Hand-over after the visit to the teaching and quality-control labs

They need a digital magnetic stirrer without a heater, with a lit top, for titrations. Analysts now hold a lamp beside the flask and miss the colour change. One vessel at a time, on an open bench.

What it must do:
- Take flat-bottomed glassware up to a 5 L beaker, 170 mm across, with display and controls still in view. Full vessels weigh up to 8 kg.
- Stir from about 20 rpm to at least 1,300 rpm, in either direction. At top speed it must hold a 40 mm PTFE-coated bar in 5 L of water through a 4 mm glass floor. They want a couple of bars in the box.
- Light a circle at least 80 mm across from below, evenly, with no moving shadow, at about 10,000 lx and dimmable.

What it must fit:
- Their 12 mm support rods, which have an M10 x 1.5 foot. The rod goes at a rear corner and is often left off; spills must not collect in its place.
- Their 24 V adapters: 5.5 x 2.1 mm barrel plug, centre positive. Draw no more than 15 W.
- A USB-B lead for logging.
- A shelf space 170 mm wide, 250 mm deep and 70 mm high. Staff move it one-handed, so no more than 1.5 kg.

Conditions: 5 to 40 °C, IP42. Acid, water and indicator get spilled on the top weekly. It is wiped with detergent or 70% ethanol, so the customer wants no crevices on top and no buttons that trap liquid. Exposed metal, the rod included, must be tied to the supply ground.

Volume is about 4,000 a year. It is a mid-priced instrument: buyers compare prices, but they also expect it to look and feel like laboratory equipment. How and where it is made is open.

The designer's answer:

**What the beaker decides**

The largest vessel sets the plan. A 170 mm beaker centred on the stirring axis reaches 85 mm each way. The display window must start in front of that, and the rod must stand outside it. With the axis at y = 25, about 26 mm behind the middle of the case, the beaker's front edge is at y = -60 and the window's rear edge at -69.5, so 9.5 mm stays clear. The rod at the rear left is 94.7 mm from the axis; the seat round its thread, 13 mm across, leaves 3.2 mm to the beaker. The beaker overhangs the sides, which is harmless, and the case comes out 153 x 227 mm.

Eight kilograms is 78 N. I design for 100 N, and for a small vessel that puts it all on a 20 mm patch in the middle.

**Light above a turning magnet**

The bar is held by magnets under the top, and every millimetre between them costs grip. The light wants the same space. LEDs below the rotor would throw its shadow on the sample. A grid of LEDs above the rotor, about 10 mm apart, needs about 10 mm of depth to blend, plus its board, and would put the magnets some 9 mm lower. So I light a 2 mm acrylic guide from its rim. With a diffuser and a reflector of 0.25 mm each, the light costs 2.5 mm.

The full stack is glass 3, mask 0.5, diffuser 0.25, guide 2, reflector 0.25 and running gap 1.5: the magnets lie 7.5 mm below the vessel.

Thirty-six white side-view LEDs round the 104 mm guide stand 9.1 mm apart. Their 120° beams narrow to 35.5° each side inside acrylic, so neighbours meet 4.55 / tan 35.5° = 6.4 mm in. The black mask leaves a 90 mm circle and hides 7 mm of rim. Six strings at 14 mA take 24 x 0.084 = 2 W. Taking 150 lm from the LEDs and 60% through the guide, 90 lm over 0.0064 m² is about 14,000 lx.

A white polycarbonate holder carries the LED board. A foam ring on its ledge, 3 mm free and 2 mm fitted, presses guide and films up against the mask, so they cannot drop onto the rotor.

**The top as one pane**

A membrane keypad would put an edge beside the spills. Instead, one pane covers the vessel area, display and keys, and the keys sense a finger through it. Seven springs, 10.5 mm free and 8 mm fitted, bring the electrodes up to the back of the mask.

The pane spans a 118 mm opening. For 100 N on the patch, the stress is 6 x (100/4π)(1.22 ln(59/10) + 1) / 3² = 17 MPa. Annealed glass is good for only 7 or 8 MPa under a lasting load and would have to be 5 mm thick, which lowers the magnets by 2 mm. Toughened glass, at 120 MPa, does it in 3 mm. It is cut and ground first, then sent out for toughening.

Foam tape, 1 mm thick, bonds the pane to the cast deck and takes up its unevenness. Grey silicone fills the 0.6 to 0.8 mm gap round the edge, flush. The price is that a broken pane has to be cut out.

**Drive within 70 mm of height**

A can motor 40 mm long on the axis would bring the height to about 80 mm. A motor at the side with a belt saves height, but needs a second set of bearings. I choose a flat brushless motor, 60 x 22 mm, with its driver inside, rated 10 to 1,500 rpm. It hangs from a folded aluminium bracket, 1.5 mm above the floor of the case.

Two neodymium discs, 25 x 8 mm, stand 42 mm apart, close to the length of the 40 mm bar, with opposite poles up. A 2 mm steel disc beneath closes their field. They sit in a glass-filled nylon carrier moulded over a brass hub. The hub's blind bore stands on the end of the shaft, so its depth sets the rotor's height on the shaft: 1.5 mm under the reflector and 1.5 mm over the bracket's flanges. No one adjusts anything.

I estimate that the coupling holds 18 mN m through a 4 mm floor, about three times the bar's drag at full speed. The motor's peak is 57 mN m, so an overloaded bar slips before the motor stalls.

**Two shells, and where water goes**

The upper shell carries everything: pane, light, drive, boards and rod. In plastic it would need a metal insert for the rod and separate earthing. Die-cast aluminium gives the thread, the stiffness and the ground path in one piece, and 4,000 a year should pay for the die, though that isn't worked out yet. The boards' ground pads bear on bare boss faces. The lower shell is an injection-moulded PC-ABS tub, since it only closes the case and passes load to the feet.

For the load from the deck I count only the four bosses and towers, though the skirt also rests on the tub's lip. The rear towers take about 30 N each and stand 18 mm from their feet. A web 1.5 mm thick and 12 mm high sees at most 30.4 x 18 / 36 = 15 MPa, even if the floor helps nothing; PC-ABS yields near 50.

The casting's skirt overlaps an unbroken tongue on the tub, and two weep notches at the rear drain the channel between them. The sockets stand about 6 mm inside the rear face, under an eave with a drip edge, and a foam gasket grips them from inside. The main board hangs under the deck, 19 mm above the rear seam. The rod thread is blind. Its seat stands 0.5 mm above the glass, so a locknut's washer misses the pane, and a fluted nylon plug closes it. The plug's head is 12.4 mm across, on a 13 mm seat. At 13.5 mm it would overhang by 0.25 mm and leave a 0.5 mm gap above the rim, where spills lodge. The 0.3 mm kept all round covers 0.17 mm of play in the thread and a hole slightly off centre.

**Making and assembling**

Films, tape and foams are die-cut; guide, bracket and steel disc are laser-cut; the hub is turned. Motor, display, magnets, feet, stir bars and screws are bought. All twenty screws into the casting are M3 x 8. The deepest goes 6.4 mm into a boss that is 7 mm or more to the deck's upper face, so none reaches the glass.

The pane is bonded first and the top turned on its face. Light unit, key board, drive, gasket and main board then go in from below. The sockets slide 5 mm rearward into their windows. The open top is wired and tried before the tub, which carries no wiring, closes it. Feet and plug come last.

**Check against the brief**

- Size: met, 153 x 227 x 62 mm over lip and plug, for a space of 170 x 250 x 70.
- Mass: met, 1.2 kg of the 1.5 allowed.
- 170 mm beaker with display and controls in view: met, but it must be centred within 3 mm toward the rod corner. With a locknut and a 20 mm washer on the rod, it must stand slightly forward.
- 8 kg: met, 17 MPa in the glass and at most 15 MPa in the webs, with 100 N on the stirring axis.
- Speed: met by the motor's rating, 10 to 1,500 rpm against 20 to 1,300; running in both directions is to be tested.
- Holding the 40 mm bar: to be tested. This is the least certain figure here.
- Lit circle: met, 90 mm where 80 is asked, with the guide above the rotor, so the drive throws no shadow and only the stir bar's own moves. Read strictly, that misses "no moving shadow", so the labs must be asked whether it hides the colour change. Brightness, evenness and dimming are to be tested.
- Rod, adapter and USB fits: met, with 15 mm of M10 x 1.5 thread. Side load on the rod is to be tested, and so is how well the plug keeps spills out, as it has no sealing ring; if any get in, it needs one. Centre-positive wiring and logging over USB aren't shown yet and are to be tested.
- Power: motor 10 W, light 2 W, controls up to 1 W, so 13 W; to be measured.
- IP42 and 5 to 40 °C: to be tested. The floor has no drain, so water that does pass the tongue stays inside; if the drip test lets any in, the tongue needs a seal.
- Wiping and no crevices on top: met, as the pane is flush and the plug's head stays within its seat, with no gap under its edge. Missed only with a locknut on the rod: its 20 mm washer overhangs the seat by 3.5 mm and leaves a 0.5 mm gap, where spills lodge. If the labs use locknuts, which is still to be asked, a soft ring has to fill it. The keys give no click. Acid and ethanol on the paint are to be tested. Mineral acids attack the nylon plug and the bare aluminium seat, so the plug must change to polypropylene and the seat needs a conductive plating.
- Grounding of casting and rod: provided for, resistance to be tested.
- Two stir bars, 30 and 40 mm: included.
- Price: not costed; parts, die and mould must be quoted before release.

design.py (build123d, millimetres) builds the pieces and their assembly, and ends with product, the parts list, where each made piece names the folder of its shop programs. Its other words: bodies: what moves as one, the first standing still; joins: how the copies of a body hold; joints: a tree, each at 0 in the pose drawn; flexible: thin and springy; stops: copies that meet at the end of a range; cables: drawn only; order: each copy with the way it comes from, and how far; show: about six seconds of the product at work; comes_out: pulls right out; beside: lies by the product; in_place: wound, tied or threaded where it sits; carries: the load of its use; yearly: how many are made in a year; spec: the ratings, loads, sizes and flows of such a product.

FILE: design.py
"""Illuminated magnetic stirrer for 5 L, 10 to 1500 rpm, 24 V."""
from functools import cache
from math import copysign, cos, radians, sqrt, tan

from build123d import *


# Glass top, the black mask on its back, and the foam tape that bonds it to the deck
TOP = 59.5
GLASS_HALF, GLASS_FRONT, GLASS_REAR, GLASS_R = 71, -108.5, 107, 2.5
GLASS_T, MASK_T, TAPE_T = 3, 0.5, 1
MASK_Z = TOP - GLASS_T - MASK_T
BOW_R = 570  # of the front edges of glass and skirt
NOTCH_R, NOTCH_BLEND = 9.3, 4.5  # round the rod socket
STIR_AT, LIT_D = (0, 25), 90
DISPLAY_AT, DISPLAY_WINDOW, WINDOW_R, FILTER_PLAY = (-18, -76.5), (42, 14), 0.5, 0.2
INDICATORS = [(-46, -72.5), (44, -90)]
INDICATOR_D = 3  # the smallest hole of a steel-rule die
KEY_COLUMNS, KEY_ROWS = (19.5, 35, 56), (-76.5, -94)
KEYS = [(-KEY_COLUMNS[-1], KEY_ROWS[0])] + [(x, y) for y in KEY_ROWS for x in KEY_COLUMNS]  # power; minus, plus, reverse; light, lock, start

# Upper shell
RIM, BEVEL_W, BEVEL_H, EDGE_R = 2, 2, 4, 0.8
SKIRT_R, SKIRT_DRAFT, FRONT_DRAFT = 5.5, 1.8, 7
SEAM_Z, SEAM_KINK, SEAM_ANGLE = 19, 37, 9.3  # level behind the kink, rising toward the front
GLASS_GAP, RECESS_DRAFT, RECESS_R = 0.6, 2.5, 0.5  # the gap is filled flush with grey silicone
WALL, ROOT_R = 2.5, 0.8  # of both shells
DECK_TOP = MASK_Z - TAPE_T
DECK_Z = DECK_TOP - WALL
LIGHT_OPENING_D, OPENING_DRAFT, OPENING_R = 118, 3, 3
KEY_OPENINGS = [((-30, -76.5), (69, 17)), ((38, -85), (52, 32))]  # middle and size
BOSS_D, BOSS_DRAFT, BOSS_CORE_D, BOSS_THREAD_L, RIB_T, RIB_H = 7, 2, 3.6, 10, 2, 12
SHORT_BOSS_Z, MAIN_BOSS_Z, LONG_BOSS_Z = 48, 40, 33  # their lower faces
CASE_SCREWS = [(x, y) for x in (-56, 56) for y in (-48, 72)]
KEY_SCREWS = [(-50, -94), (4, -94), (-50, -61), (50, -61)]
MAIN_SCREWS = [(x, y) for x in (-44, 44) for y in (73, 96)]
BRACKET_HOLES = [(x, y) for x in (-63, 63) for y in (-16, 16)]  # about the rotor's axis
HOLDER_HOLES = [(x, y) for x in (-55, 55) for y in (-33, 33)]  # about the rotor's axis
M3, M3_CLEAR, M4, M4_CLEAR = 3, 3.4, 4, 4.5
WASHER_BORE, WASHER_D, WASHER_T = 3.2, 7, 0.5  # ISO 7089 M3, under the screws that clamp plastic

# Bay in the rear of both shells: the sockets stand back under an eave, from which spills drip clear
BAY_Y, BAY_W, BAY_R, BAY_WALL = 105, 64, 1.6, 1.6  # at the seam
EAVE_Z, EAVE_Y, EAVE_ROOT_Y = 42, 110.2, 108.6  # the back of its drip edge, and where that meets the deck
WEEPS, WEEP, WEEP_H = [(-50, 111), (50, 111)], (5, 8), 1  # outlets of the channel between skirt and tongue

# Socket for a 12 mm support rod with an M10 x 1.5 foot, and its plug
ROD_AT = (-61, 97.5)
ROD_THREAD, ROD_PITCH, ROD_DEPTH, ROD_DRILL_DEPTH, ROD_MOUTH = 10, 1.5, 15, 20, 10.2
ROD_SEAT_D, ROD_SEAT_Z = 13, TOP + 0.5  # bare, with 0.3 mm of it open round the plug's head; it keeps a locknut's washer off the glass
ROD_BOSS_D, ROD_BOSS_Z, ROD_CORE_D, ROD_CORE_DEPTH = 14, 34, 6.8, 22.5
PLUG_D, PLUG_H, FLUTES, FLUTE_D, FLUTE_DEPTH = 12.4, 2, 24, 1.4, 0.35  # the head stays within its seat, for all the play in the thread
PLUG_SHANK, PLUG_LEAD_IN, PLUG_CORE_D = 9, 0.8, 5
PLUG_THREAD = {"male": True, "d": ROD_THREAD, "pitch": ROD_PITCH, "from": [0, 0, 0], "to": [0, 0, -PLUG_SHANK]}

# Lower shell
LIP_H, LIP_OUT, LIP_CHAMFER = 3, 0.25, 0.6
TUB_Z, TUB_HALF, TUB_FRONT, TUB_REAR = 5, 66.5, -87.5, 110
TUB_BOW_R, TUB_FRONT_R, TUB_REAR_R = 300, 13, 2
TUB_SIDE_DRAFT, TUB_FRONT_DRAFT, TUB_REAR_DRAFT = 5, 25, 1.5
FLOOR_Z = TUB_Z + WALL
FEET = [(x, y) for x in (-56, 56) for y in (-70, 90)]
FOOT_BOSS_D, FOOT_BOSS_H, FOOT_BOSS_DRAFT = 19, 3, 15
FOOT_D, FOOT_H, FOOT_SEAT_D, FOOT_HOLLOW_D = 14, 3, 14.4, 12
TONGUE_H, TONGUE_T, TONGUE_PLAY = 2.5, 1.5, 0.3
TOWER_BORE, TOWER_WALL, WEB_T, WEB_H = 7.6, 2, 1.5, 10
DRAFT = 1  # of small moulded features

# Light unit
FILM_T, GUIDE_T = 0.25, 2
GUIDE_D = 104  # the beams of its LEDs merge in the rim that the mask hides
GUIDE_Z = MASK_Z - FILM_T - GUIDE_T
REFLECTOR_Z = GUIDE_Z - FILM_T
CUSHION_BORE, CUSHION_FREE, CUSHION_FITTED = 96, 3, 2
LEDGE_Z = REFLECTOR_Z - CUSHION_FITTED
HOLDER_D, HOLDER_T, SHELF_Z, EAR_D = 116, 2, 52.3, 10
FENCES, FENCE, FENCE_H, FENCE_PLAY = 6, (1.5, 2.4), 3.2, 0.3
LIGHT_BOARD_BORE, FENCE_NOTCH = GUIDE_D + 2 * FENCE_PLAY, (4.4, 3.2)
LIGHT_LEADS_R, LIGHT_LEADS_PITCH, LIGHT_LEADS_WINDOW = 55.2, 4.2, (9, 2.6)
LEAD_SLOT_W, LEAD_SLOT_H = 1.1, 2.5

# Boards, sockets and cables
VOLTS = 24
BOARD_T, BOARD_HOLE, BOARD_R = 1.6, 3.2, 2
KEY_BOARD_AT, KEY_BOARD = (0, -79), (128, 45)
MAIN_BOARD_AT, MAIN_BOARD = (0, 80.5), (97, 40)
MAIN_BOARD_Z = MAIN_BOSS_Z - BOARD_T  # it hangs under the deck, with its parts on this lower face
SOCKET_FACE_Y, SOCKET_H, PORT_PLAY = 105.5, 11, 0.4
SOCKET_Z = MAIN_BOARD_Z - SOCKET_H / 2
DC_X, DC_W = 20, 9  # barrel socket 5.5 x 2.1
USB_X, USB_W = -20, 12  # USB type B socket
SOCKETS = [(DC_X, DC_W), (USB_X, USB_W)]
GASKET, GASKET_T, GASKET_GRIP = (59, 18), 2, 0.5
MOTOR_HEADER, LIGHT_HEADER, KEYS_HEADER, KEY_BOARD_HEADER = (24, 65.5), (0, 96), (-22, 65.5), (-33, -61)
LEAD_HOLE_AT, LEAD_HOLE_D = (0, 87), 8  # it passes the light's plug, and keeps the leads behind the rotor
HEADER_H, HEADER_PITCH, CABLE_D, LEAD_D = 6, 2, 4, 1.4
TIE_AT, TIE_W, TIE_T, TIE_HEAD = (-42, -17), 2.5, 1, (5, 4.7, 3.6)  # about the rotor's axis
TIE_SPAN = CABLE_D + TIE_T + 0.4
TIE_HOLES = [(TIE_AT[0] + side * TIE_SPAN / 2, TIE_AT[1]) for side in (-1, 1)]
SPRING_D, SPRING_WIRE, SPRING_COILS, SPRING_FREE = 10, 0.5, 4, 10.5
SPRING_FITTED = MASK_Z - SHORT_BOSS_Z

# Display
DIGIT, DIGIT_PITCH, DIGIT_SLANT, SEGMENT_W = (5.4, 9), 10, 8, 1.3
DISPLAY, SEGMENT_DEPTH = (40.3, 12.8, 7.5), 0.2
PIN_D, PIN_L, PIN_HOLE, PIN_PITCH = 0.5, 3, 0.8, 2.54
DISPLAY_PINS = [(-row * (n - 2.5) * PIN_PITCH, row * 2 * PIN_PITCH) for row in (-1, 1) for n in range(6)]

# Drive
MOTOR_D, MOTOR_H, SPIGOT_D, SPIGOT_H, MOTOR_PCD, MOTOR_THREAD_DEPTH, GROMMET_L = 60, 22, 20, 2, 44, 7, 2
MOTOR_SCREWS = [(p.position.X, p.position.Y) for p in PolarLocations(MOTOR_PCD / 2, 4, 45)]
SHAFT_D, SHAFT_PLAY, SHAFT_IN, SHAFT_OUT, SHAFT_FLAT, FLAT_L = 6, 0.02, 18, 19, 5.5, 15
BRACKET_L, BRACKET_W, BRACKET_T, FLANGE_H, BEND_R, BRACKET_CORNER, SPIGOT_HOLE = 136, 60, 2, 9.5, 2, 2, 20.4
MOTOR_Z = LONG_BOSS_Z - BRACKET_T
MAGNET_D, MAGNET_H, MAGNET_R, GLUE_GAP = 25, 8, 21, 0.3
MAGNETS = [(-MAGNET_R, 0), (MAGNET_R, 0)]  # north up, south up
ROTOR_D, ROTOR_GAP, CARRIER_WALL = 74, 1.5, 2.2
CARRIER_Z = REFLECTOR_Z - ROTOR_GAP - MAGNET_H
IRON_T, IRON_BORE, IRON_HOLE, IRON_PILOT_D, IRON_SCREW_R, POST_D = 2, 15, 3.2, 2.5, 22, 6.4
IRON_SCREWS = [(0, -IRON_SCREW_R), (0, IRON_SCREW_R)]
HUB_D = IRON_BORE - 0.05  # it centres the back iron
HUB_L, NECK_D, NECK_R, HUB_CHAMFER, BORE_CHAMFER, SET_SCREW_L = 10, 10, 0.4, 0.5, 0.3, 5
HUB_SEAT_Z = MOTOR_Z + SHAFT_OUT - CARRIER_Z  # the bore's floor stands on the shaft's end, and so sets the rotor's height
SET_SCREW_Z = -6  # its key passes under the heads of the rotor screws
HUB_GROOVE_D, HUB_GROOVE_Z, HUB_GROOVE_W = 8.6, 1.5, 2
BAR_D, SHORT_BAR, LONG_BAR = 8, 30, 40  # the two stir bars that come with it

UP = (Align.CENTER, Align.CENTER, Align.MIN)
DOWN = (Align.CENTER, Align.CENTER, Align.MAX)


def slope(angle):
    return tan(radians(angle))


def about_rotor(points):
    return [(STIR_AT[0] + x, STIR_AT[1] + y) for x, y in points]


def plan(z, half, front, rear, front_r, rear_r=None, bow=BOW_R):
    """Outline at height z: straight sides and rear, bowed front, round corners."""
    corner = front + bow - sqrt(bow**2 - half**2)
    with BuildSketch(Plane.XY.offset(z), mode=Mode.PRIVATE) as outline:
        with BuildLine():
            Polyline((half, corner), (half, rear), (-half, rear), (-half, corner))
            ThreePointArc((-half, corner), (0, front), (half, corner))
        make_face()
        fillet(vertices().filter_by(lambda v: v.Y < 0), front_r)
        fillet(vertices().filter_by(lambda v: v.Y > rear - 0.01), rear_r or front_r)
    return outline.sketch.face()


def ruled(*faces):
    return Solid.make_loft([face.outer_wire() for face in faces], ruled=True)


def taper(at, z0, z1, d, draft):
    """A round boss or core, d across at z0, that widens by its draft toward z1."""
    wide = d + 2 * abs(z1 - z0) * slope(draft)
    low, high = (d, wide) if z1 > z0 else (wide, d)
    return Solid.make_cone(low / 2, high / 2, abs(z1 - z0), Plane((*at, min(z0, z1))))


def block(at, z0, z1, size, draft, r=0):
    """A rib, window or notch of that size at z0, that widens by its draft toward z1."""
    grow = abs(z1 - z0) * slope(draft)
    with BuildPart(mode=Mode.PRIVATE) as body:
        for z, more in ((z0, 0), (z1, grow)):
            with BuildSketch(Plane((*at, z))):
                Rectangle(size[0] + 2 * more, size[1] + 2 * more)
                if r:
                    fillet(vertices(), r + more)
        loft(ruled=True)
    return body.part


def below_seam(lift=0):
    """All that lies under the seam of the two shells, raised by lift."""
    reach, z = 170, SEAM_Z + lift
    with BuildPart(mode=Mode.PRIVATE) as below:
        with BuildSketch(Plane.YZ):
            Polygon((-reach, -60), (reach, -60), (reach, z), (SEAM_KINK, z), (-reach, z + (reach + SEAM_KINK) * slope(SEAM_ANGLE)), align=None)
        extrude(amount=reach, both=True)
    return below.part


def skirt_plan(z, inset=0):
    out, drop = RIM + BEVEL_W - inset, TOP - BEVEL_H - z
    side, front = out + drop * slope(SKIRT_DRAFT), out + drop * slope(FRONT_DRAFT)
    return plan(z, GLASS_HALF + side, GLASS_FRONT - front, GLASS_REAR + side, max(SKIRT_R - inset, 1.5))


def skirt(inset=0, top=DECK_Z):
    """The body within the skirt's outer face, moved in by inset."""
    return ruled(skirt_plan(TUB_Z, inset), skirt_plan(top, inset))


def pane(grow=0):
    """Outline of the glass, with the notch for the rod socket."""
    half, rear = GLASS_HALF + grow, GLASS_REAR + grow
    with BuildSketch(mode=Mode.PRIVATE) as outline:
        add(plan(0, half, GLASS_FRONT - grow, rear, GLASS_R + grow))
        with Locations((ROD_AT[0] - 20, ROD_AT[1] + 20)):
            RectangleRounded(2 * (20 + NOTCH_R - grow), 2 * (20 + NOTCH_R - grow), NOTCH_R - grow, mode=Mode.SUBTRACT)
        left = vertices().filter_by(lambda v: v.X < 0 and v.Y > 0 and (v.X < 0.01 - half or v.Y > rear - 0.01))
        fillet(left, NOTCH_BLEND + grow)
    return outline.sketch.face()


def bay(grow, draft):
    """The bay's outline, grown all round at the seam, and widening upward by its draft."""
    grow -= SEAM_Z * slope(draft)
    return block((0, BAY_Y + BAY_W / 2), 0, DECK_Z, (BAY_W + 2 * grow, BAY_W + 2 * grow), draft, BAY_R + grow)


def rear_reliefs():
    """The bay under and behind its eave, and the weep notches."""
    far = BAY_Y + 2 * BAY_W
    with BuildPart(mode=Mode.PRIVATE) as under_eave:
        with BuildSketch(Plane.YZ):
            Polygon((0, 0), (far, 0), (far, EAVE_Z), (EAVE_Y, EAVE_Z), (EAVE_ROOT_Y, DECK_Z), (0, DECK_Z), align=None)
        extrude(amount=BAY_W, both=True)
        add(bay(0, -SKIRT_DRAFT), mode=Mode.INTERSECT)
        fillet(under_eave.faces().sort_by(Axis.Z)[-1].edges(), RECESS_R)
    return [under_eave.part, *(block(at, SEAM_Z + WEEP_H, SEAM_Z - 1, WEEP, OPENING_DRAFT) for at in WEEPS)]


def ports():
    """Windows for the two sockets in the bay's back wall."""
    return [Plane.XZ * block((x, SOCKET_Z), 2 * BAY_WALL - BAY_Y, -BAY_Y - BAY_W / 3, (w + 2 * PORT_PLAY, SOCKET_H + 2 * PORT_PLAY), SKIRT_DRAFT, WINDOW_R)
            for x, w in SOCKETS]


def deck_openings():
    return [taper(STIR_AT, DECK_TOP, DECK_Z - 1, LIGHT_OPENING_D, OPENING_DRAFT),
            *(block(at, DECK_TOP, DECK_Z - 1, size, OPENING_DRAFT, OPENING_R) for at, size in KEY_OPENINGS)]


LONG_BOSSES = about_rotor(BRACKET_HOLES) + CASE_SCREWS
BOSSES = [(at, z) for z, places in ((SHORT_BOSS_Z, about_rotor(HOLDER_HOLES) + KEY_SCREWS), (MAIN_BOSS_Z, MAIN_SCREWS), (LONG_BOSS_Z, LONG_BOSSES)) for at in places]


def boss_cores():
    """Cored from above: the roots of the longer bosses, and a lead for the rod socket's drill."""
    return [*(taper(at, z + BOSS_THREAD_L, DECK_TOP, BOSS_CORE_D, BOSS_DRAFT) for at, z in BOSSES if z + BOSS_THREAD_L < DECK_TOP),
            taper(ROD_AT, ROD_SEAT_Z - ROD_CORE_DEPTH, ROD_SEAT_Z, ROD_CORE_D, BOSS_DRAFT)]


def glass_recess():
    with BuildPart(mode=Mode.PRIVATE) as recess:
        extrude(Pos(0, 0, DECK_TOP) * pane(GLASS_GAP), TOP - DECK_TOP, dir=(0, 0, 1), taper=-RECESS_DRAFT)
        fillet(recess.faces().sort_by(Axis.Z)[0].edges(), RECESS_R)
    return recess.part


@cache
def upper_casting():
    """The upper shell as it leaves the die."""
    rim = plan(TOP, GLASS_HALF + RIM, GLASS_FRONT - RIM, GLASS_REAR + RIM, GLASS_R + RIM)
    wall_x, wall_y = GLASS_HALF + RIM + BEVEL_W, GLASS_REAR + RIM + BEVEL_W
    with BuildPart() as room:  # under the deck, between the bosses and their ribs
        add(skirt(WALL))
        add(bay(BAY_WALL, SKIRT_DRAFT), mode=Mode.SUBTRACT)
        add([taper(at, z, DECK_Z, BOSS_D, BOSS_DRAFT) for at, z in BOSSES], mode=Mode.SUBTRACT)
        add(taper(ROD_AT, ROD_BOSS_Z, DECK_Z, ROD_BOSS_D, BOSS_DRAFT), mode=Mode.SUBTRACT)
        fillet(room.faces().sort_by(Axis.Z)[-1].edges(), ROOT_R)
        for x, y in LONG_BOSSES:
            add(block(((x + copysign(wall_x, x)) / 2, y), DECK_Z - RIB_H, DECK_Z, (wall_x - abs(x), RIB_T), BOSS_DRAFT), mode=Mode.SUBTRACT)
        x, y = ROD_AT
        add(block(((x - wall_x) / 2, y), ROD_BOSS_Z + RIB_T, DECK_Z, (wall_x + x, RIB_T), BOSS_DRAFT), mode=Mode.SUBTRACT)
        add(block((x, (y + wall_y) / 2), ROD_BOSS_Z + RIB_T, DECK_Z, (RIB_T, wall_y - y), BOSS_DRAFT), mode=Mode.SUBTRACT)
    with BuildPart() as shell:
        add(ruled(skirt_plan(TUB_Z), skirt_plan(TOP - BEVEL_H), rim))
        fillet(shell.faces().sort_by(Axis.Z)[-1].edges(), EDGE_R)
        add(taper(ROD_AT, ROD_SEAT_Z, TOP, ROD_SEAT_D, RECESS_DRAFT))
        add([below_seam(), room.part, glass_recess()], mode=Mode.SUBTRACT)
        add(deck_openings() + rear_reliefs() + boss_cores(), mode=Mode.SUBTRACT)
        add(ports(), mode=Mode.SUBTRACT)
    return shell.part


def make_upper_shell():
    tap_drill = (ROD_THREAD - ROD_PITCH) / 2
    with BuildPart() as shell:
        add(upper_casting())
        with Locations(*[(x, y, DECK_TOP) for (x, y), _ in BOSSES]):
            Cylinder(M3 / 2, DECK_TOP - LONG_BOSS_Z, align=DOWN, mode=Mode.SUBTRACT)
        with Locations((*ROD_AT, ROD_SEAT_Z)):
            CounterSinkHole(ROD_THREAD / 2, ROD_MOUTH / 2, ROD_DEPTH, 90)
            Cylinder(tap_drill, ROD_DRILL_DEPTH, align=DOWN, mode=Mode.SUBTRACT)
        with Locations((*ROD_AT, ROD_SEAT_Z - ROD_DRILL_DEPTH)):
            Cone(0, tap_drill, tap_drill / slope(59), align=DOWN, mode=Mode.SUBTRACT)  # the drill's point
    return shell.part


def tub(inset=0):
    """The tub under the lip, moved in by inset."""
    def level(z):
        rise = z - TUB_Z
        return plan(z, TUB_HALF - inset + rise * slope(TUB_SIDE_DRAFT), TUB_FRONT + inset / cos(radians(TUB_FRONT_DRAFT)) - rise * slope(TUB_FRONT_DRAFT),
                    TUB_REAR - inset + rise * slope(TUB_REAR_DRAFT), TUB_FRONT_R - inset, max(TUB_REAR_R - inset, 1), TUB_BOW_R)
    return ruled(level(TUB_Z + inset), level(SHORT_BOSS_Z)) - bay(BAY_WALL + TONGUE_PLAY + TONGUE_T - WALL + inset, -TUB_REAR_DRAFT)


def tower_bores():
    return [taper(at, LONG_BOSS_Z - WALL, TUB_Z, TOWER_BORE, DRAFT) for at in CASE_SCREWS]


def foot_hollows():
    """They keep the floor even over the foot bosses."""
    return [taper(at, FOOT_H + WALL, FLOOR_Z, FOOT_HOLLOW_D, FOOT_BOSS_DRAFT) for at in FEET]


@cache
def make_lower_shell():
    sole = TUB_Z - FOOT_BOSS_H
    towers = [taper(at, LONG_BOSS_Z, FLOOR_Z, TOWER_BORE + 2 * TOWER_WALL, DRAFT) for at in CASE_SCREWS]
    with BuildPart() as lip:
        add(skirt(-LIP_OUT) & below_seam())
        slanted, level = lip.faces().filter_by(lambda f: f.normal_at().Z > 0.9)
        chamfer(set(slanted.edges()) ^ set(level.edges()), LIP_CHAMFER)
        add([below_seam(-LIP_H), bay(-LIP_OUT, DRAFT)], mode=Mode.SUBTRACT)
    with BuildPart() as tongue:  # unbroken all round, behind the bay too
        add(skirt(WALL + TONGUE_PLAY) & below_seam(TONGUE_H))
        extrude(skirt_plan(SHORT_BOSS_Z - 2 * TONGUE_H, WALL + TONGUE_PLAY + TONGUE_T), TOP, both=True, mode=Mode.SUBTRACT)
        add(bay(2 * WALL, 0) & skirt(WALL + TONGUE_PLAY) & below_seam(TONGUE_H))
        add([below_seam(-1), bay(BAY_WALL + TONGUE_PLAY, SKIRT_DRAFT)], mode=Mode.SUBTRACT)
    with BuildPart() as room:  # inside the tub, between the screw towers
        add(tub(WALL))
        add(towers, mode=Mode.SUBTRACT)
        fillet(room.faces().sort_by(Axis.Z)[0].edges(), ROOT_R)
        for x, y in CASE_SCREWS:  # webs from the towers to the side walls
            add(block(((x + copysign(TUB_HALF, x)) / 2, y), FLOOR_Z + WEB_H, FLOOR_Z, (TUB_HALF - abs(x), WEB_T), DRAFT), mode=Mode.SUBTRACT)
        add(block((0, CASE_SCREWS[0][1]), FLOOR_Z + WEB_H / 2, FLOOR_Z, (2 * CASE_SCREWS[-1][0], WEB_T), DRAFT), mode=Mode.SUBTRACT)
    with BuildPart() as shell:
        add(tub() & below_seam(-1))
        fillet(shell.faces().sort_by(Axis.Z)[0].edges(), EDGE_R)
        add([lip.part, tongue.part, *towers])
        add([taper(at, sole, TUB_Z, FOOT_BOSS_D - 2 * FOOT_BOSS_H * slope(FOOT_BOSS_DRAFT), FOOT_BOSS_DRAFT) for at in FEET])
        add(room.part, mode=Mode.SUBTRACT)
        add(foot_hollows() + [taper(at, FOOT_H, sole, FOOT_SEAT_D, DRAFT) for at in FEET], mode=Mode.SUBTRACT)
        for (x, y), (_, foot) in zip(CASE_SCREWS, FEET):  # webs that lead the load from each tower across its foot
            end = foot + copysign(FOOT_D / 2, foot)
            add(block((x, (y + end) / 2), FLOOR_Z + WEB_H, FOOT_H + WALL, (WEB_T, abs(end - y)), DRAFT))
        add(tower_bores(), mode=Mode.SUBTRACT)
        with Locations(*[(x, y, LONG_BOSS_Z) for x, y in CASE_SCREWS]):
            Hole(M3_CLEAR / 2, WALL)
    return shell.part


def make_glass_top():
    """Cut and ground, then sent out to be toughened to EN 12150."""
    with BuildPart() as glass:
        extrude(pane(), GLASS_T, dir=(0, 0, 1))
    return glass.part


def make_bonding_mask():
    """Black film, laminated to the pane's back."""
    with BuildPart() as mask:
        with BuildSketch():
            add(pane())
            with Locations(STIR_AT):
                Circle(LIT_D / 2, mode=Mode.SUBTRACT)
            with Locations(DISPLAY_AT):
                RectangleRounded(*DISPLAY_WINDOW, WINDOW_R, mode=Mode.SUBTRACT)
            with Locations(*INDICATORS):
                Circle(INDICATOR_D / 2, mode=Mode.SUBTRACT)
        extrude(amount=MASK_T)
    return mask.part


def make_display_filter():
    """Smoked film, laminated into the mask's window."""
    with BuildPart() as film:
        with BuildSketch():
            RectangleRounded(*(size - 2 * FILTER_PLAY for size in DISPLAY_WINDOW), WINDOW_R)
        extrude(amount=MASK_T)
    return film.part


def make_glass_tape():
    """Adhesive on both faces; it takes up the unevenness of the cast deck."""
    with BuildPart() as tape:
        with BuildSketch():
            add(pane())
            with Locations(STIR_AT):
                Circle(LIGHT_OPENING_D / 2, mode=Mode.SUBTRACT)
            for at, size in KEY_OPENINGS:
                with Locations(at):
                    RectangleRounded(*size, OPENING_R, mode=Mode.SUBTRACT)
        extrude(amount=TAPE_T)
    return tape.part


def make_glass_seal():
    """The bead of silicone between the pane's edge and the rim, struck off flush."""
    with BuildPart() as bead:
        add(glass_recess())
        extrude(pane(), TOP, dir=(0, 0, 1), mode=Mode.SUBTRACT)
    return bead.part


def make_port_gasket():
    """Closed-cell foam, stuck behind the bay's wall; the sockets' noses stretch its windows."""
    with BuildPart() as gasket:
        with BuildSketch():
            RectangleRounded(*GASKET, BOARD_R)
            for x, w in SOCKETS:
                with Locations((x, 0)):
                    RectangleRounded(w - 2 * GASKET_GRIP, SOCKET_H - 2 * GASKET_GRIP, WINDOW_R, mode=Mode.SUBTRACT)
        extrude(amount=GASKET_T)
    return gasket.part


def plug_hollow():
    return taper((0, 0), 0, -PLUG_SHANK, PLUG_CORE_D, DRAFT)


def make_socket_plug():
    with BuildPart() as plug:
        with BuildSketch():
            Circle(PLUG_D / 2)
            with PolarLocations((PLUG_D + FLUTE_D) / 2 - FLUTE_DEPTH, FLUTES, 180 / FLUTES):
                Circle(FLUTE_D / 2, mode=Mode.SUBTRACT)
        extrude(amount=PLUG_H)
        Cylinder(ROD_THREAD / 2, PLUG_SHANK, align=DOWN)
        chamfer(plug.edges().group_by(Axis.Z)[0], PLUG_LEAD_IN)
        add(plug_hollow(), mode=Mode.SUBTRACT)
    return plug.part


def disc(d, t, bore=0):
    with BuildPart() as part:
        Cylinder(d / 2, t, align=UP)
        if bore:
            Hole(bore / 2)
    return part.part


def make_diffuser():
    return disc(GUIDE_D, FILM_T)


def make_light_guide():
    return disc(GUIDE_D, GUIDE_T)


def make_reflector():
    return disc(GUIDE_D, FILM_T)


def make_light_cushion():
    """A ring of soft foam that presses films and guide up against the mask; drawn free, a third of it in the holder's ledge."""
    return disc(GUIDE_D, CUSHION_FREE, CUSHION_BORE)


def lead_slots():
    """They pinch the two leads of the light and turn them away from the rotor."""
    return [block((side * LIGHT_LEADS_PITCH / 2, (HOLDER_D - HOLDER_T) / 2), LEAD_SLOT_H - HOLDER_T, -HOLDER_T, (LEAD_SLOT_W, 2 * HOLDER_T), DRAFT) for side in (-1, 1)]


def make_light_holder():
    """A ledge for the cushion, a shelf for the light board and four ears; z = 0 is the ears' upper face."""
    shelf, ledge = SHELF_Z - SHORT_BOSS_Z, LEDGE_Z - SHORT_BOSS_Z
    bore, step, out, lean = LIT_D / 2, LIGHT_BOARD_BORE / 2, HOLDER_D / 2, 0.1
    with BuildPart() as holder:
        with BuildSketch(Plane.XZ):
            Polygon((bore, ledge), (bore - lean, ledge - HOLDER_T), (out - HOLDER_T, ledge - HOLDER_T), (out - HOLDER_T + lean, -HOLDER_T),
                    (out + lean, -HOLDER_T), (out, shelf), (step, shelf), (step - lean, ledge), align=None)
            fillet(vertices().filter_by(lambda v: v.X > bore and 0 < v.Y < ledge - lean), HOLDER_T / 4)
        revolve(axis=Axis.Z)
        with BuildSketch():
            for x, y in HOLDER_HOLES:
                with Locations((x, y)):
                    SlotCenterPoint((-x / 10, -y / 10), (0, 0), EAR_D)
                    Circle(M3_CLEAR / 2, mode=Mode.SUBTRACT)
            Circle(out - HOLDER_T / 2, mode=Mode.SUBTRACT)
        extrude(amount=-HOLDER_T)
        with PolarLocations(0, FENCES):  # they centre the guide and key the board
            add(block((step + FENCE[0] / 2, 0), shelf + FENCE_H, ledge, FENCE, DRAFT))
        with Locations((0, out - HOLDER_T - LIGHT_LEADS_WINDOW[1] / 2, shelf)):
            Box(*LIGHT_LEADS_WINDOW, 2 * HOLDER_T, align=DOWN, mode=Mode.SUBTRACT)
        add(lead_slots(), mode=Mode.SUBTRACT)
    return holder.part


def make_light_board():
    with BuildPart() as board:
        with BuildSketch():
            Circle(HOLDER_D / 2)
            Circle(LIGHT_BOARD_BORE / 2, mode=Mode.SUBTRACT)
            with PolarLocations(GUIDE_D / 2, FENCES):
                RectangleRounded(*FENCE_NOTCH, WINDOW_R, mode=Mode.SUBTRACT)
        extrude(amount=BOARD_T)
    return board.part


def screwed_board(at, size, screws):
    with BuildPart() as board:
        with BuildSketch():
            RectangleRounded(*size, BOARD_R)
            with Locations(*[(x - at[0], y - at[1]) for x, y in screws]):
                Circle(BOARD_HOLE / 2, mode=Mode.SUBTRACT)
        extrude(amount=BOARD_T)
    return board.part


def make_key_board():
    with BuildPart() as board:
        add(screwed_board(KEY_BOARD_AT, KEY_BOARD, KEY_SCREWS))
        with Locations(Vector(DISPLAY_AT) - Vector(KEY_BOARD_AT)), Locations(*DISPLAY_PINS):
            Hole(PIN_HOLE / 2)
    return board.part


def make_main_board():
    with BuildPart() as board:
        add(screwed_board(MAIN_BOARD_AT, MAIN_BOARD, MAIN_SCREWS))
        with Locations(Vector(LEAD_HOLE_AT) - Vector(MAIN_BOARD_AT)):
            Hole(LEAD_HOLE_D / 2)
    return board.part


def make_touch_spring():
    with BuildPart() as spring:
        Cylinder(SPRING_D / 2, SPRING_FITTED, align=UP)
        Hole(SPRING_D / 2 - SPRING_WIRE)
    return spring.part


def make_display():
    w, h = DIGIT
    bars = [(0, y) for y in (-h / 2, 0, h / 2)] + [(x, y) for x in (-w / 2, w / 2) for y in (-h / 4, h / 4)]
    with BuildPart() as display:
        Box(*DISPLAY, align=UP)
        with Locations(*DISPLAY_PINS):
            Cylinder(PIN_D / 2, PIN_L, align=DOWN)
        with BuildSketch(Plane.XY.offset(DISPLAY[2])):
            for x, y in bars:
                with GridLocations(DIGIT_PITCH, 0, 4, 1), Locations((x + y * slope(DIGIT_SLANT), y)):
                    SlotOverall((h / 2 if x else w) - SEGMENT_W / 1.5, SEGMENT_W, rotation=90 - DIGIT_SLANT if x else 0)
        extrude(amount=-SEGMENT_DEPTH, mode=Mode.SUBTRACT)
    return display.part


def make_motor_bracket():
    with BuildPart() as bracket:
        with BuildSketch(Plane.YZ):
            for inset in (0, BRACKET_T):
                with Locations((0, inset)):
                    RectangleRounded(BRACKET_W - 2 * inset, 4 * FLANGE_H, BEND_R + BRACKET_T - inset, align=(Align.CENTER, Align.MIN), mode=Mode.SUBTRACT if inset else Mode.ADD)
            Rectangle(BRACKET_W, 2 * FLANGE_H, mode=Mode.INTERSECT)
        extrude(amount=BRACKET_L / 2, both=True)
        fillet(bracket.edges().filter_by(Axis.Y).group_by(Axis.Z)[-1], BRACKET_CORNER)
        Hole(SPIGOT_HOLE / 2)
        with Locations(*MOTOR_SCREWS):
            Hole(M4_CLEAR / 2)
        with Locations(*BRACKET_HOLES, *TIE_HOLES):
            Hole(M3_CLEAR / 2)
    return bracket.part


def make_cable_tie():
    """Closed through the bracket and round the key cable under it; z = 0 is the bracket's underside."""
    with BuildPart() as tie:
        with BuildSketch(Plane.XZ), Locations((0, (BRACKET_T - CABLE_D) / 2)):
            RectangleRounded(TIE_SPAN + TIE_T, BRACKET_T + CABLE_D + 2 * TIE_T, 1.5 * TIE_T)
            RectangleRounded(TIE_SPAN - TIE_T, BRACKET_T + CABLE_D, TIE_T / 2, mode=Mode.SUBTRACT)
        extrude(amount=TIE_W / 2, both=True)
        with Locations((0, 0, -CABLE_D)):
            Box(*TIE_HEAD, align=DOWN)
    return tie.part


def make_motor():
    with BuildPart() as motor:
        Cylinder(MOTOR_D / 2, MOTOR_H, align=DOWN)
        fillet(motor.edges().group_by(Axis.Z)[0], 3)
        Cylinder(SPIGOT_D / 2, SPIGOT_H, align=UP)
        with Locations(*MOTOR_SCREWS):
            Hole(M4 / 2, MOTOR_THREAD_DEPTH)
        Hole(SHAFT_D / 2 + 0.05, SHAFT_IN)
        with Locations(Location((MOTOR_D / 2, 0, -MOTOR_H / 2), (0, 90, 0))):
            Cylinder(CABLE_D / 2 + 1, 2 * GROMMET_L)
    return motor.part


def make_motor_shaft():
    with BuildPart() as shaft:
        with Locations((0, 0, SHAFT_OUT)):
            Cylinder((SHAFT_D - SHAFT_PLAY) / 2, SHAFT_OUT + SHAFT_IN, align=DOWN)
        chamfer(shaft.edges().group_by(Axis.Z)[-1], 0.4)
        with Locations((SHAFT_FLAT, 0, SHAFT_OUT)):
            Box(SHAFT_D, SHAFT_D, FLAT_L, align=DOWN, mode=Mode.SUBTRACT)
    return shaft.part


def make_hub():
    """The neck is knurled and grooved to hold the carrier; z = 0 is the shoulder."""
    with BuildPart() as hub:
        Cylinder(HUB_D / 2, HUB_L, align=DOWN)
        Cylinder(NECK_D / 2, MAGNET_H, align=UP)
        fillet(hub.edges().filter_by(GeomType.CIRCLE).group_by(Axis.Z)[1].sort_by(SortBy.RADIUS)[0], NECK_R)
        chamfer(hub.edges().group_by(Axis.Z)[0] + hub.edges().group_by(Axis.Z)[-1], HUB_CHAMFER)
        with BuildSketch(Plane.XY.offset(HUB_GROOVE_Z)):
            Circle(HUB_D / 2)
            Circle(HUB_GROOVE_D / 2, mode=Mode.SUBTRACT)
        extrude(amount=HUB_GROOVE_W, mode=Mode.SUBTRACT)
        with Locations(Location((0, 0, -HUB_L), (180, 0, 0))):
            CounterSinkHole(SHAFT_D / 2, SHAFT_D / 2 + BORE_CHAMFER, HUB_L + HUB_SEAT_Z, 90)
        with Locations(Location((0, 0, SET_SCREW_Z), (0, 90, 0))):
            Cylinder(M4 / 2, HUB_D, align=UP, mode=Mode.SUBTRACT)
    return hub.part


def magnet_pockets():
    return [taper(at, MAGNET_H, 0, MAGNET_D + GLUE_GAP, DRAFT / 2) for at in MAGNETS]


@cache
def make_magnet_carrier():
    with BuildPart() as carrier:
        Cylinder(ROTOR_D / 2, CARRIER_WALL, align=UP)
        add([taper(at, MAGNET_H, CARRIER_WALL, MAGNET_D + 2 * CARRIER_WALL, DRAFT) for at in MAGNETS])
        add(taper((0, 0), MAGNET_H, CARRIER_WALL, NECK_D + 2 * CARRIER_WALL, DRAFT))
        add([taper(at, MAGNET_H, CARRIER_WALL, POST_D, DRAFT) for at in IRON_SCREWS])
        web = carrier.faces().filter_by(Plane.XY).group_by(Axis.Z)[1][0]
        fillet([edge for wire in web.inner_wires() for edge in wire.edges()], ROOT_R)
        add(magnet_pockets(), mode=Mode.SUBTRACT)
        with Locations(*IRON_SCREWS):
            Hole(IRON_PILOT_D / 2)
        Hole(HUB_GROOVE_D / 2)
        add(make_hub(), mode=Mode.SUBTRACT)
    return carrier.part


def make_back_iron():
    with BuildPart() as iron:
        with BuildSketch():
            Circle(ROTOR_D / 2)
            Circle(IRON_BORE / 2, mode=Mode.SUBTRACT)
            with Locations(*IRON_SCREWS):
                Circle(IRON_HOLE / 2, mode=Mode.SUBTRACT)
        extrude(amount=IRON_T)
    return iron.part


def make_magnet():
    with BuildPart() as magnet:
        Cylinder(MAGNET_D / 2, MAGNET_H, align=UP)
        chamfer(magnet.edges().filter_by(GeomType.CIRCLE), 0.2)
    return magnet.part


def make_foot():
    with BuildPart() as foot:
        Cone(FOOT_D / 2 - 1.1, FOOT_D / 2, FOOT_H, align=DOWN)
    return foot.part


def make_stir_bar(length):
    with BuildPart() as bar:
        Cylinder(BAR_D / 2, length, rotation=(0, 90, 0))
        fillet(bar.edges().filter_by(GeomType.CIRCLE), BAR_D / 2 - 0.5)
    return bar.part


def make_pan_screw(d, length, head_d, head_h, point=0):
    with BuildPart() as screw:
        Cylinder(head_d / 2, head_h, align=UP)
        fillet(screw.edges().group_by(Axis.Z)[-1], head_h / 2)
        Cylinder(d / 2, length, align=DOWN)
        chamfer(screw.edges().group_by(Axis.Z)[0], 0.35 * d if point else 0.12 * d)
        with Locations((0, 0, head_h)):
            for turn in (0, 90):
                Box(d, d / 5, head_h * 0.6, rotation=(0, 0, turn), align=DOWN, mode=Mode.SUBTRACT)
    return screw.part


def make_set_screw():
    with BuildPart() as screw:
        Cylinder(M4 / 2, SET_SCREW_L, align=DOWN)
        chamfer(screw.edges().group_by(Axis.Z)[0], 0.45)
        with BuildSketch():
            RegularPolygon(1, 6, major_radius=False)
        extrude(amount=-2, mode=Mode.SUBTRACT)
    return screw.part


def on_axis(z):
    return Location((*STIR_AT, z))


def from_below(points, z):
    return [Location((x, y, z), (180, 0, 0)) for x, y in points]

if __name__ == "__main__":
    m3x8, m4x8, washer = make_pan_screw(M3, 8, 5.6, 2.4), make_pan_screw(M4, 8, 8, 3.1), disc(WASHER_D, WASHER_T, WASHER_BORE)
    tapping = make_pan_screw(2.9, 9.5, 5.5, 2.4, point=1)
    foot, spring, magnet = make_foot(), make_touch_spring(), make_magnet()
    assembly = Compound(children=[
        Location() * make_lower_shell(),  # Lower shell-1
        Location() * make_upper_shell(),  # Upper shell-1
        Location((0, 0, DECK_TOP)) * make_glass_tape(),  # Glass tape-1
        Location((0, 0, MASK_Z)) * make_bonding_mask(),  # Bonding mask-1
        Location((*DISPLAY_AT, MASK_Z)) * make_display_filter(),  # Display filter-1
        Location((0, 0, TOP - GLASS_T)) * make_glass_top(),  # Glass top-1
        Location() * make_glass_seal(),  # Glass seal-1
        Location((*ROD_AT, ROD_SEAT_Z)) * make_socket_plug(),  # Socket plug-1
        on_axis(GUIDE_Z + GUIDE_T) * make_diffuser(),  # Light diffuser-1
        on_axis(GUIDE_Z) * make_light_guide(),  # Light guide-1
        on_axis(REFLECTOR_Z) * make_reflector(),  # Reflector-1
        on_axis(REFLECTOR_Z - CUSHION_FREE) * make_light_cushion(),  # Light cushion-1
        on_axis(SHELF_Z) * make_light_board(),  # Light board-1
        on_axis(SHORT_BOSS_Z) * make_light_holder(),  # Light holder-1
        *[place * washer for place in from_below(about_rotor(HOLDER_HOLES), SHORT_BOSS_Z - HOLDER_T)],  # Holder washer
        *[place * m3x8 for place in from_below(about_rotor(HOLDER_HOLES), SHORT_BOSS_Z - HOLDER_T - WASHER_T)],  # Holder screw
        Location((*KEY_BOARD_AT, SHORT_BOSS_Z - BOARD_T)) * make_key_board(),  # Key board-1
        Location((*DISPLAY_AT, SHORT_BOSS_Z)) * make_display(),  # Display-1
        *[Location((x, y, SHORT_BOSS_Z)) * spring for x, y in KEYS],  # Touch spring
        *[place * m3x8 for place in from_below(KEY_SCREWS, SHORT_BOSS_Z - BOARD_T)],  # Key board screw
        on_axis(MOTOR_Z) * make_motor_bracket(),  # Motor bracket-1
        *[place * m3x8 for place in from_below(about_rotor(BRACKET_HOLES), MOTOR_Z)],  # Bracket screw
        on_axis(MOTOR_Z) * Location(TIE_AT) * make_cable_tie(),  # Cable tie-1
        on_axis(MOTOR_Z) * make_motor(),  # Motor-1
        on_axis(MOTOR_Z) * make_motor_shaft(),  # Motor shaft-1
        *[Location((x, y, LONG_BOSS_Z)) * m4x8 for x, y in about_rotor(MOTOR_SCREWS)],  # Motor screw
        on_axis(CARRIER_Z) * make_hub(),  # Hub-1
        on_axis(CARRIER_Z + SET_SCREW_Z) * Location((SHAFT_FLAT - SHAFT_D / 2 + SET_SCREW_L, 0, 0), (0, 90, 0)) * make_set_screw(),  # Set screw-1
        on_axis(CARRIER_Z) * make_magnet_carrier(),  # Magnet carrier-1
        *[Location((x, y, CARRIER_Z)) * magnet for x, y in about_rotor(MAGNETS)],  # Drive magnet
        on_axis(CARRIER_Z - IRON_T) * make_back_iron(),  # Back iron-1
        *[place * tapping for place in from_below(about_rotor(IRON_SCREWS), CARRIER_Z - IRON_T)],  # Rotor screw
        Location((0, BAY_Y - BAY_WALL - (SOCKET_Z - SEAM_Z) * slope(SKIRT_DRAFT), SOCKET_Z), (90 + SKIRT_DRAFT, 0, 0)) * make_port_gasket(),  # Port gasket-1
        Location((*MAIN_BOARD_AT, MAIN_BOSS_Z), (0, 180, 0)) * make_main_board(),  # Main board-1
        *[place * m3x8 for place in from_below(MAIN_SCREWS, MAIN_BOARD_Z)],  # Main board screw
        *[place * washer for place in from_below(CASE_SCREWS, LONG_BOSS_Z - WALL)],  # Case washer
        *[place * m3x8 for place in from_below(CASE_SCREWS, LONG_BOSS_Z - WALL - WASHER_T)],  # Case screw
        *[Location((x, y, FOOT_H)) * foot for x, y in FEET],  # Foot
        Location((-55, 125, BAR_D / 2)) * make_stir_bar(LONG_BAR),  # Long stir bar-1
        Location((-55, 140, BAR_D / 2)) * make_stir_bar(SHORT_BAR),  # Short stir bar-1
    ])


def copies(name, count):
    return [f"{name}-{n + 1}" for n in range(count)]


def cable(d, colour, *through):
    return {"d": d, "finish": f"{colour} rubber", "through": [["housing", at, way] for at, way in through]}


def light_lead(side, colour):
    """From the light board through its slot in the holder, down through the main board, and back up to the header."""
    x, apart = side * LIGHT_LEADS_PITCH / 2, side * HEADER_PITCH / 2
    return cable(LEAD_D, colour, ([x, STIR_AT[1] + LIGHT_LEADS_R, SHELF_Z], FALL), ([x, STIR_AT[1] + (HOLDER_D - HOLDER_T) / 2, SHORT_BOSS_Z - LEAD_D / 2], BACK),
                 ([apart, LEAD_HOLE_AT[1], MAIN_BOARD_Z], FALL), ([apart, 91, 26], BACK), ([LIGHT_HEADER[0] + apart, LIGHT_HEADER[1], HEADER_Z], RISE))


def with_ware(act, mate, grip, at, by, curve):
    """An act on ware from outside, which has no joint here."""
    return {"act": act, "mate": mate, "from": curve[0][0], "to": curve[-1][0], "grip": grip, "at": at, "hold": "Lower shell-1", "by": [by], "curve": curve, "source": "worked"}


def made(folder, material, finish, **more):
    return {"folder": folder, "material": material, "finish": finish, **more}


MOTOR = "flat brushless motor 24 V 10 W, 10 to 1500 rpm, with driver and Hall output, 60 x 22, shaft 6"
LED_DISPLAY = "LED display, 4 digits of 10 mm, white, common cathode, 5 V 0.3 W"
BELOW, ABOVE = {"from": [0, 0, -1], "travel": 60}, {"from": [0, 0, 1], "travel": 60}
PLUG_TURNS = 360 * PLUG_SHANK / ROD_PITCH
STIR_BARS = ["Long stir bar-1", "Short stir bar-1"]
HEADER_Z = MAIN_BOARD_Z - HEADER_H
FALL, RISE, BACK = [0, 0, -1], [0, 0, 1], [0, 1, 0]
PLUG_GRIP = {"joint": "unscrew", "grip": "Socket plug-1", "at": [ROD_AT[0] + PLUG_D / 2, ROD_AT[1], ROD_SEAT_Z + PLUG_H - 0.3], "hold": "Upper shell-1",
             "by": [["Socket plug-1", "Upper shell-1"]], "source": "worked"}

product = {
    "name": "Illuminated magnetic stirrer",
    "yearly": 4000,
    "pieces": {
        "Lower shell": made("lower_shell", "PC-ABS", "#5479bd plastic"),
        "Upper shell": made("upper_shell", "aluminium A380", "#8b8b8e paint",
                            threads=[{"male": False, "d": ROD_THREAD, "pitch": ROD_PITCH, "from": [*ROD_AT, ROD_SEAT_Z], "to": [*ROD_AT, ROD_SEAT_Z - ROD_DEPTH]}]),
        "Glass tape": made("glass_tape", "foam", "black foam"),  # closed-cell acrylic foam
        "Bonding mask": made("bonding_mask", "PET", "#161618 plastic"),
        "Display filter": made("display_filter", "PET", "#101012 smoked clear"),
        "Port gasket": made("port_gasket", "foam", "black foam"),
        "Glass top": made("glass_top", "soda-lime glass", "clear"),
        "Socket plug": made("socket_plug", "PA6", "#454548 plastic", threads=[PLUG_THREAD]),
        "Light diffuser": made("diffuser", "PET", "#ffffff plastic"),
        "Light guide": made("light_guide", "acrylic", "clear"),
        "Reflector": made("reflector", "PET", "white plastic"),
        "Light cushion": made("light_cushion", "foam", "white foam"),
        "Light board": made("light_board", "FR4", "white"),
        "Light holder": made("light_holder", "PC", "white plastic"),
        "Key board": made("key_board", "FR4", "black"),
        "Touch spring": made("touch_spring", "spring steel", "tin"),
        "Motor bracket": made("motor_bracket", "aluminium 5052-H32", "aluminium"),
        "Hub": made("hub", "brass C360", "brass"),
        "Magnet carrier": made("magnet_carrier", "PA6-GF30", "black plastic"),
        "Back iron": made("back_iron", "steel DC01", "zinc steel"),
        "Main board": made("main_board", "FR4", "green"),
        "Glass seal": {"bought": "neutral-cure silicone sealant, grey", "material": "silicone", "finish": "#8b8b8e rubber", "grams": 2.5},
        "Display": {"bought": LED_DISPLAY, "material": "plastic", "finish": "#2a2a2c plastic", "inside": "white plastic", "grams": 5.5},
        "Cable tie": {"bought": "cable tie 2.5 x 100, nylon, 80 N", "material": "pa66", "finish": "natural white nylon", "grams": 0.3, "flexible": True},
        "Motor": {"bought": MOTOR, "material": "aluminium and copper", "finish": "aluminium", "grams": 200,
                  "threads": [{"male": False, "d": M4, "pitch": 0.7, "from": [x, y, 0], "to": [x, y, -MOTOR_THREAD_DEPTH]} for x, y in MOTOR_SCREWS]},
        "Motor shaft": {"bought": MOTOR, "material": "steel", "finish": "steel", "grams": 8},
        **{f"{name} stir bar": {"bought": f"PTFE stir bar {BAR_D} x {length}", "material": "PTFE", "finish": "white plastic", "grams": length / 6}
           for name, length in (("Long", LONG_BAR), ("Short", SHORT_BAR))},
        "Drive magnet": {"bought": f"MAGNET {MAGNET_D}x{MAGNET_H}"},
        "Foot": {"bought": f"FOOT {FOOT_D}x{FOOT_H}"},
        "Set screw": {"bought": "ISO4026 M4x5"},
        "Motor screw": {"bought": "ISO7045 M4x8"},
        **{f"{name} screw": {"bought": "ISO7045 M3x8"} for name in ("Holder", "Key board", "Main board", "Bracket", "Case")},
        **{f"{name} washer": {"bought": "ISO7089 M3"} for name in ("Holder", "Case")},
        "Rotor screw": {"bought": "TAPPING 2.9x9.5"},
    },
    "bodies": {
        "housing": ["Lower shell-1"],
        "rotor": ["Motor shaft-1", "Hub-1", "Set screw-1", "Magnet carrier-1", "Back iron-1", *copies("Drive magnet", 2), *copies("Rotor screw", 2)],
        "plug": ["Socket plug-1"],
    },
    "joins": [
        ["Glass tape-1", "Upper shell-1", "glue"], ["Bonding mask-1", "Glass tape-1", "glue"], ["Glass top-1", "Bonding mask-1", "glue"],
        ["Display filter-1", "Glass top-1", "glue"], ["Glass seal-1", "Glass top-1", "glue"], ["Glass seal-1", "Upper shell-1", "glue"],
        ["Port gasket-1", "Upper shell-1", "glue"], ["Cable tie-1", "Motor bracket-1", "tie"],
        ["Light board-1", "Light holder-1", "glue"], ["Light cushion-1", "Light holder-1", "glue"],
        ["Light diffuser-1", "Bonding mask-1", "glue"], ["Reflector-1", "Light guide-1", "glue"],  # by rings of tape outside the lit circle
        ["Display-1", "Key board-1", "solder"], *[[spring, "Key board-1", "solder"] for spring in copies("Touch spring", len(KEYS))],
        ["Magnet carrier-1", "Hub-1", "overmould"], *[[magnet, "Magnet carrier-1", "glue"] for magnet in copies("Drive magnet", 2)],
        *[[foot, "Lower shell-1", "glue"] for foot in copies("Foot", 4)],
        # Thread locker on the screws that turn or shake
        ["Set screw-1", "Hub-1", "glue"], *[[screw, "Motor-1", "glue"] for screw in copies("Motor screw", 4)],
        *[[screw, "Upper shell-1", "glue"] for screw in copies("Bracket screw", 4)],
    ],
    "joints": [
        {"name": "stir", "type": "hinge", "on": "housing", "moves": "rotor", "at": [*STIR_AT, MOTOR_Z], "axis": [0, 0, 1]},
        {"name": "unscrew", "type": "screw", "on": "housing", "moves": "plug", "at": [*ROD_AT, ROD_SEAT_Z], "axis": [0, 0, 1], "pitch": ROD_PITCH,
         "range": [0, PLUG_TURNS], "comes_out": True},
    ],
    "stops": [{"joint": "unscrew", "at": 0, "between": ["Socket plug-1", "Upper shell-1"]}],
    "order": [
        {"group": "light", "steps": [
            {"put": ["Light holder-1"]},
            *[{"put": [name], **ABOVE} for name in ("Light board-1", "Light cushion-1", "Reflector-1", "Light guide-1", "Light diffuser-1")]]},
        {"group": "keys", "steps": [
            {"put": ["Key board-1"]}, {"put": ["Display-1"], **ABOVE}, {"put": copies("Touch spring", len(KEYS)), **ABOVE}]},
        {"group": "magnets", "steps": [
            {"put": ["Hub-1"]}, {"put": ["Magnet carrier-1"], **ABOVE},  # it is moulded round the hub, not put on
            {"put": ["Back iron-1"], **BELOW}, {"put": copies("Rotor screw", 2), **BELOW}, {"put": copies("Drive magnet", 2), **ABOVE}]},
        {"group": "drive", "steps": [
            {"put": ["Motor-1", "Motor shaft-1"]}, {"put": ["Motor bracket-1"], **ABOVE}, {"put": copies("Motor screw", 4), **ABOVE},
            {"put": ["@magnets"], **ABOVE}, {"put": ["Set screw-1"], "from": [1, 0, 0], "travel": 8}]},
        {"group": "pane", "steps": [{"put": ["Glass top-1"]}, {"put": ["Bonding mask-1"], **BELOW}, {"put": ["Display filter-1"], **BELOW}]},
        {"put": ["Upper shell-1"]}, {"put": ["Glass tape-1"], **ABOVE}, {"put": ["@pane"], **ABOVE}, {"put": ["Glass seal-1"], "in_place": "poured"},
        # The top now lies on its face; all is fitted, wired and tried in it before the tub goes on
        {"put": ["@light"], **BELOW}, {"put": copies("Holder washer", 4), **BELOW}, {"put": copies("Holder screw", 4), **BELOW},
        {"put": ["@keys"], **BELOW}, {"put": copies("Key board screw", 4), **BELOW},
        {"put": ["@drive"], **BELOW}, {"put": copies("Bracket screw", 4), **BELOW}, {"put": ["Port gasket-1"], "from": [0, -1, 0], "travel": 10},
        {"put": ["Main board-1"], "path": [[0, -5, 0], [0, 0, -60]]}, {"put": copies("Main board screw", 4), **BELOW}, {"put": ["Cable tie-1"], "in_place": "tied"},
        {"put": ["Lower shell-1"], **BELOW}, {"put": copies("Case washer", 4), **BELOW}, {"put": copies("Case screw", 4), **BELOW}, {"put": copies("Foot", 4), **BELOW},
        {"put": ["Socket plug-1"], **ABOVE}, {"put": STIR_BARS, **ABOVE},  # the bars are packed loose with it
    ],
    "cables": [  # five cores to the motor, two leads to the light, eight cores to the keys; cut to length, and kept under the bracket and the main board
        cable(CABLE_D, "black", ([STIR_AT[0] + MOTOR_D / 2 + GROMMET_L, STIR_AT[1], MOTOR_Z - MOTOR_H / 2], [1, 0, 0]),
              ([45, 42, 19], BACK), ([34, 62, 20], [-1, 0.4, 0]), ([*MOTOR_HEADER, HEADER_Z], RISE)),
        light_lead(1, "red"), light_lead(-1, "black"),
        cable(CABLE_D, "grey", ([*KEY_BOARD_HEADER, SHORT_BOSS_Z - BOARD_T - HEADER_H], FALL), ([-37, -44, 27], BACK),
              ([*about_rotor([TIE_AT])[0], MOTOR_Z - CABLE_D / 2], BACK), ([-41, 45, 24], [0.2, 1, -0.2]), ([-31, 62, 21], [1, 0.4, 0]), ([*KEYS_HEADER, HEADER_Z], RISE)),
    ],
    "beside": STIR_BARS,  # in use one lies in the vessel, and follows the rotor by its field
    "carries": [{"on": ["Glass top-1"], "newtons": 100}],
    "show": [{"move": {"unscrew": PLUG_TURNS}, "seconds": 1}, {"move": {"unscrew": 0}, "seconds": 1}, {"light": True, "seconds": 0.5},
             {"move": {"stir": 2880}, "seconds": 2.5, "steady": True}, {"move": {"stir": 0}, "seconds": 1.5, "steady": True}],
    "spec": {
        "size": [153, 227, 62.5],
        "grams": 1200, "volts": VOLTS, "watts": 13, "ip": 42, "rpm": 1500, "range_c": [5, 40],
        "mates": [["Upper shell-1", "M10"]], "wetted": STIR_BARS, "meets": ["water", "ethanol"],
        "loads": [{"joint": "stir", "newton_metres": 0.057}],
        "acts": [
            with_ware("lift", "bench", "Lower shell-1", [GLASS_HALF, 0, SEAM_Z + LIP_H], "its weight", [[0, 0], [1, 12], [100, 12]]),
            {"act": "unscrew the socket plug", **PLUG_GRIP, "from": 0, "to": PLUG_TURNS, "curve": [[0, 100], [15, 8], [PLUG_TURNS, 3]]},
            with_ware("screw in the support rod", "rod 12", "Upper shell-1", [*ROD_AT, ROD_SEAT_Z], "thread friction, then the rod's shoulder", [[0, 10], [2860, 30], [2880, 2000]]),
            with_ware("push in the DC plug", "DC plug 5.5 x 2.1", "Main board-1", [DC_X, SOCKET_FACE_Y, SOCKET_Z], "the socket's leaf contact", [[0, 0], [3, 10], [5, 6], [9, 6], [9.5, 20]]),
            with_ware("push in the USB plug", "USB-B plug", "Main board-1", [USB_X, SOCKET_FACE_Y, SOCKET_Z], "the socket's shell springs", [[0, 0], [3, 20], [8, 12], [9, 30]]),
            with_ware("centre the full vessel", "beaker", "Glass top-1", [*STIR_AT, TOP], "glass sliding on glass", [[0, 0], [0.2, 22], [1, 18], [20, 18]]),
            with_ware("touch a key", "fingertip", "Glass top-1", [*KEYS[-1], TOP], "the rigid pane, with no travel or click", [[0, 0], [0.1, 0.5]]),
            with_ware("lift the full vessel off", "beaker", "Glass top-1", [*STIR_AT, TOP], "its weight and the pull on the stir bar", [[0, 0], [0.5, 62], [20, 60], [50, 60]]),
            {"act": "screw in the socket plug", **PLUG_GRIP, "from": PLUG_TURNS, "to": 0, "curve": [[PLUG_TURNS, 3], [15, 8], [0, 200]]},
        ],
    },
}
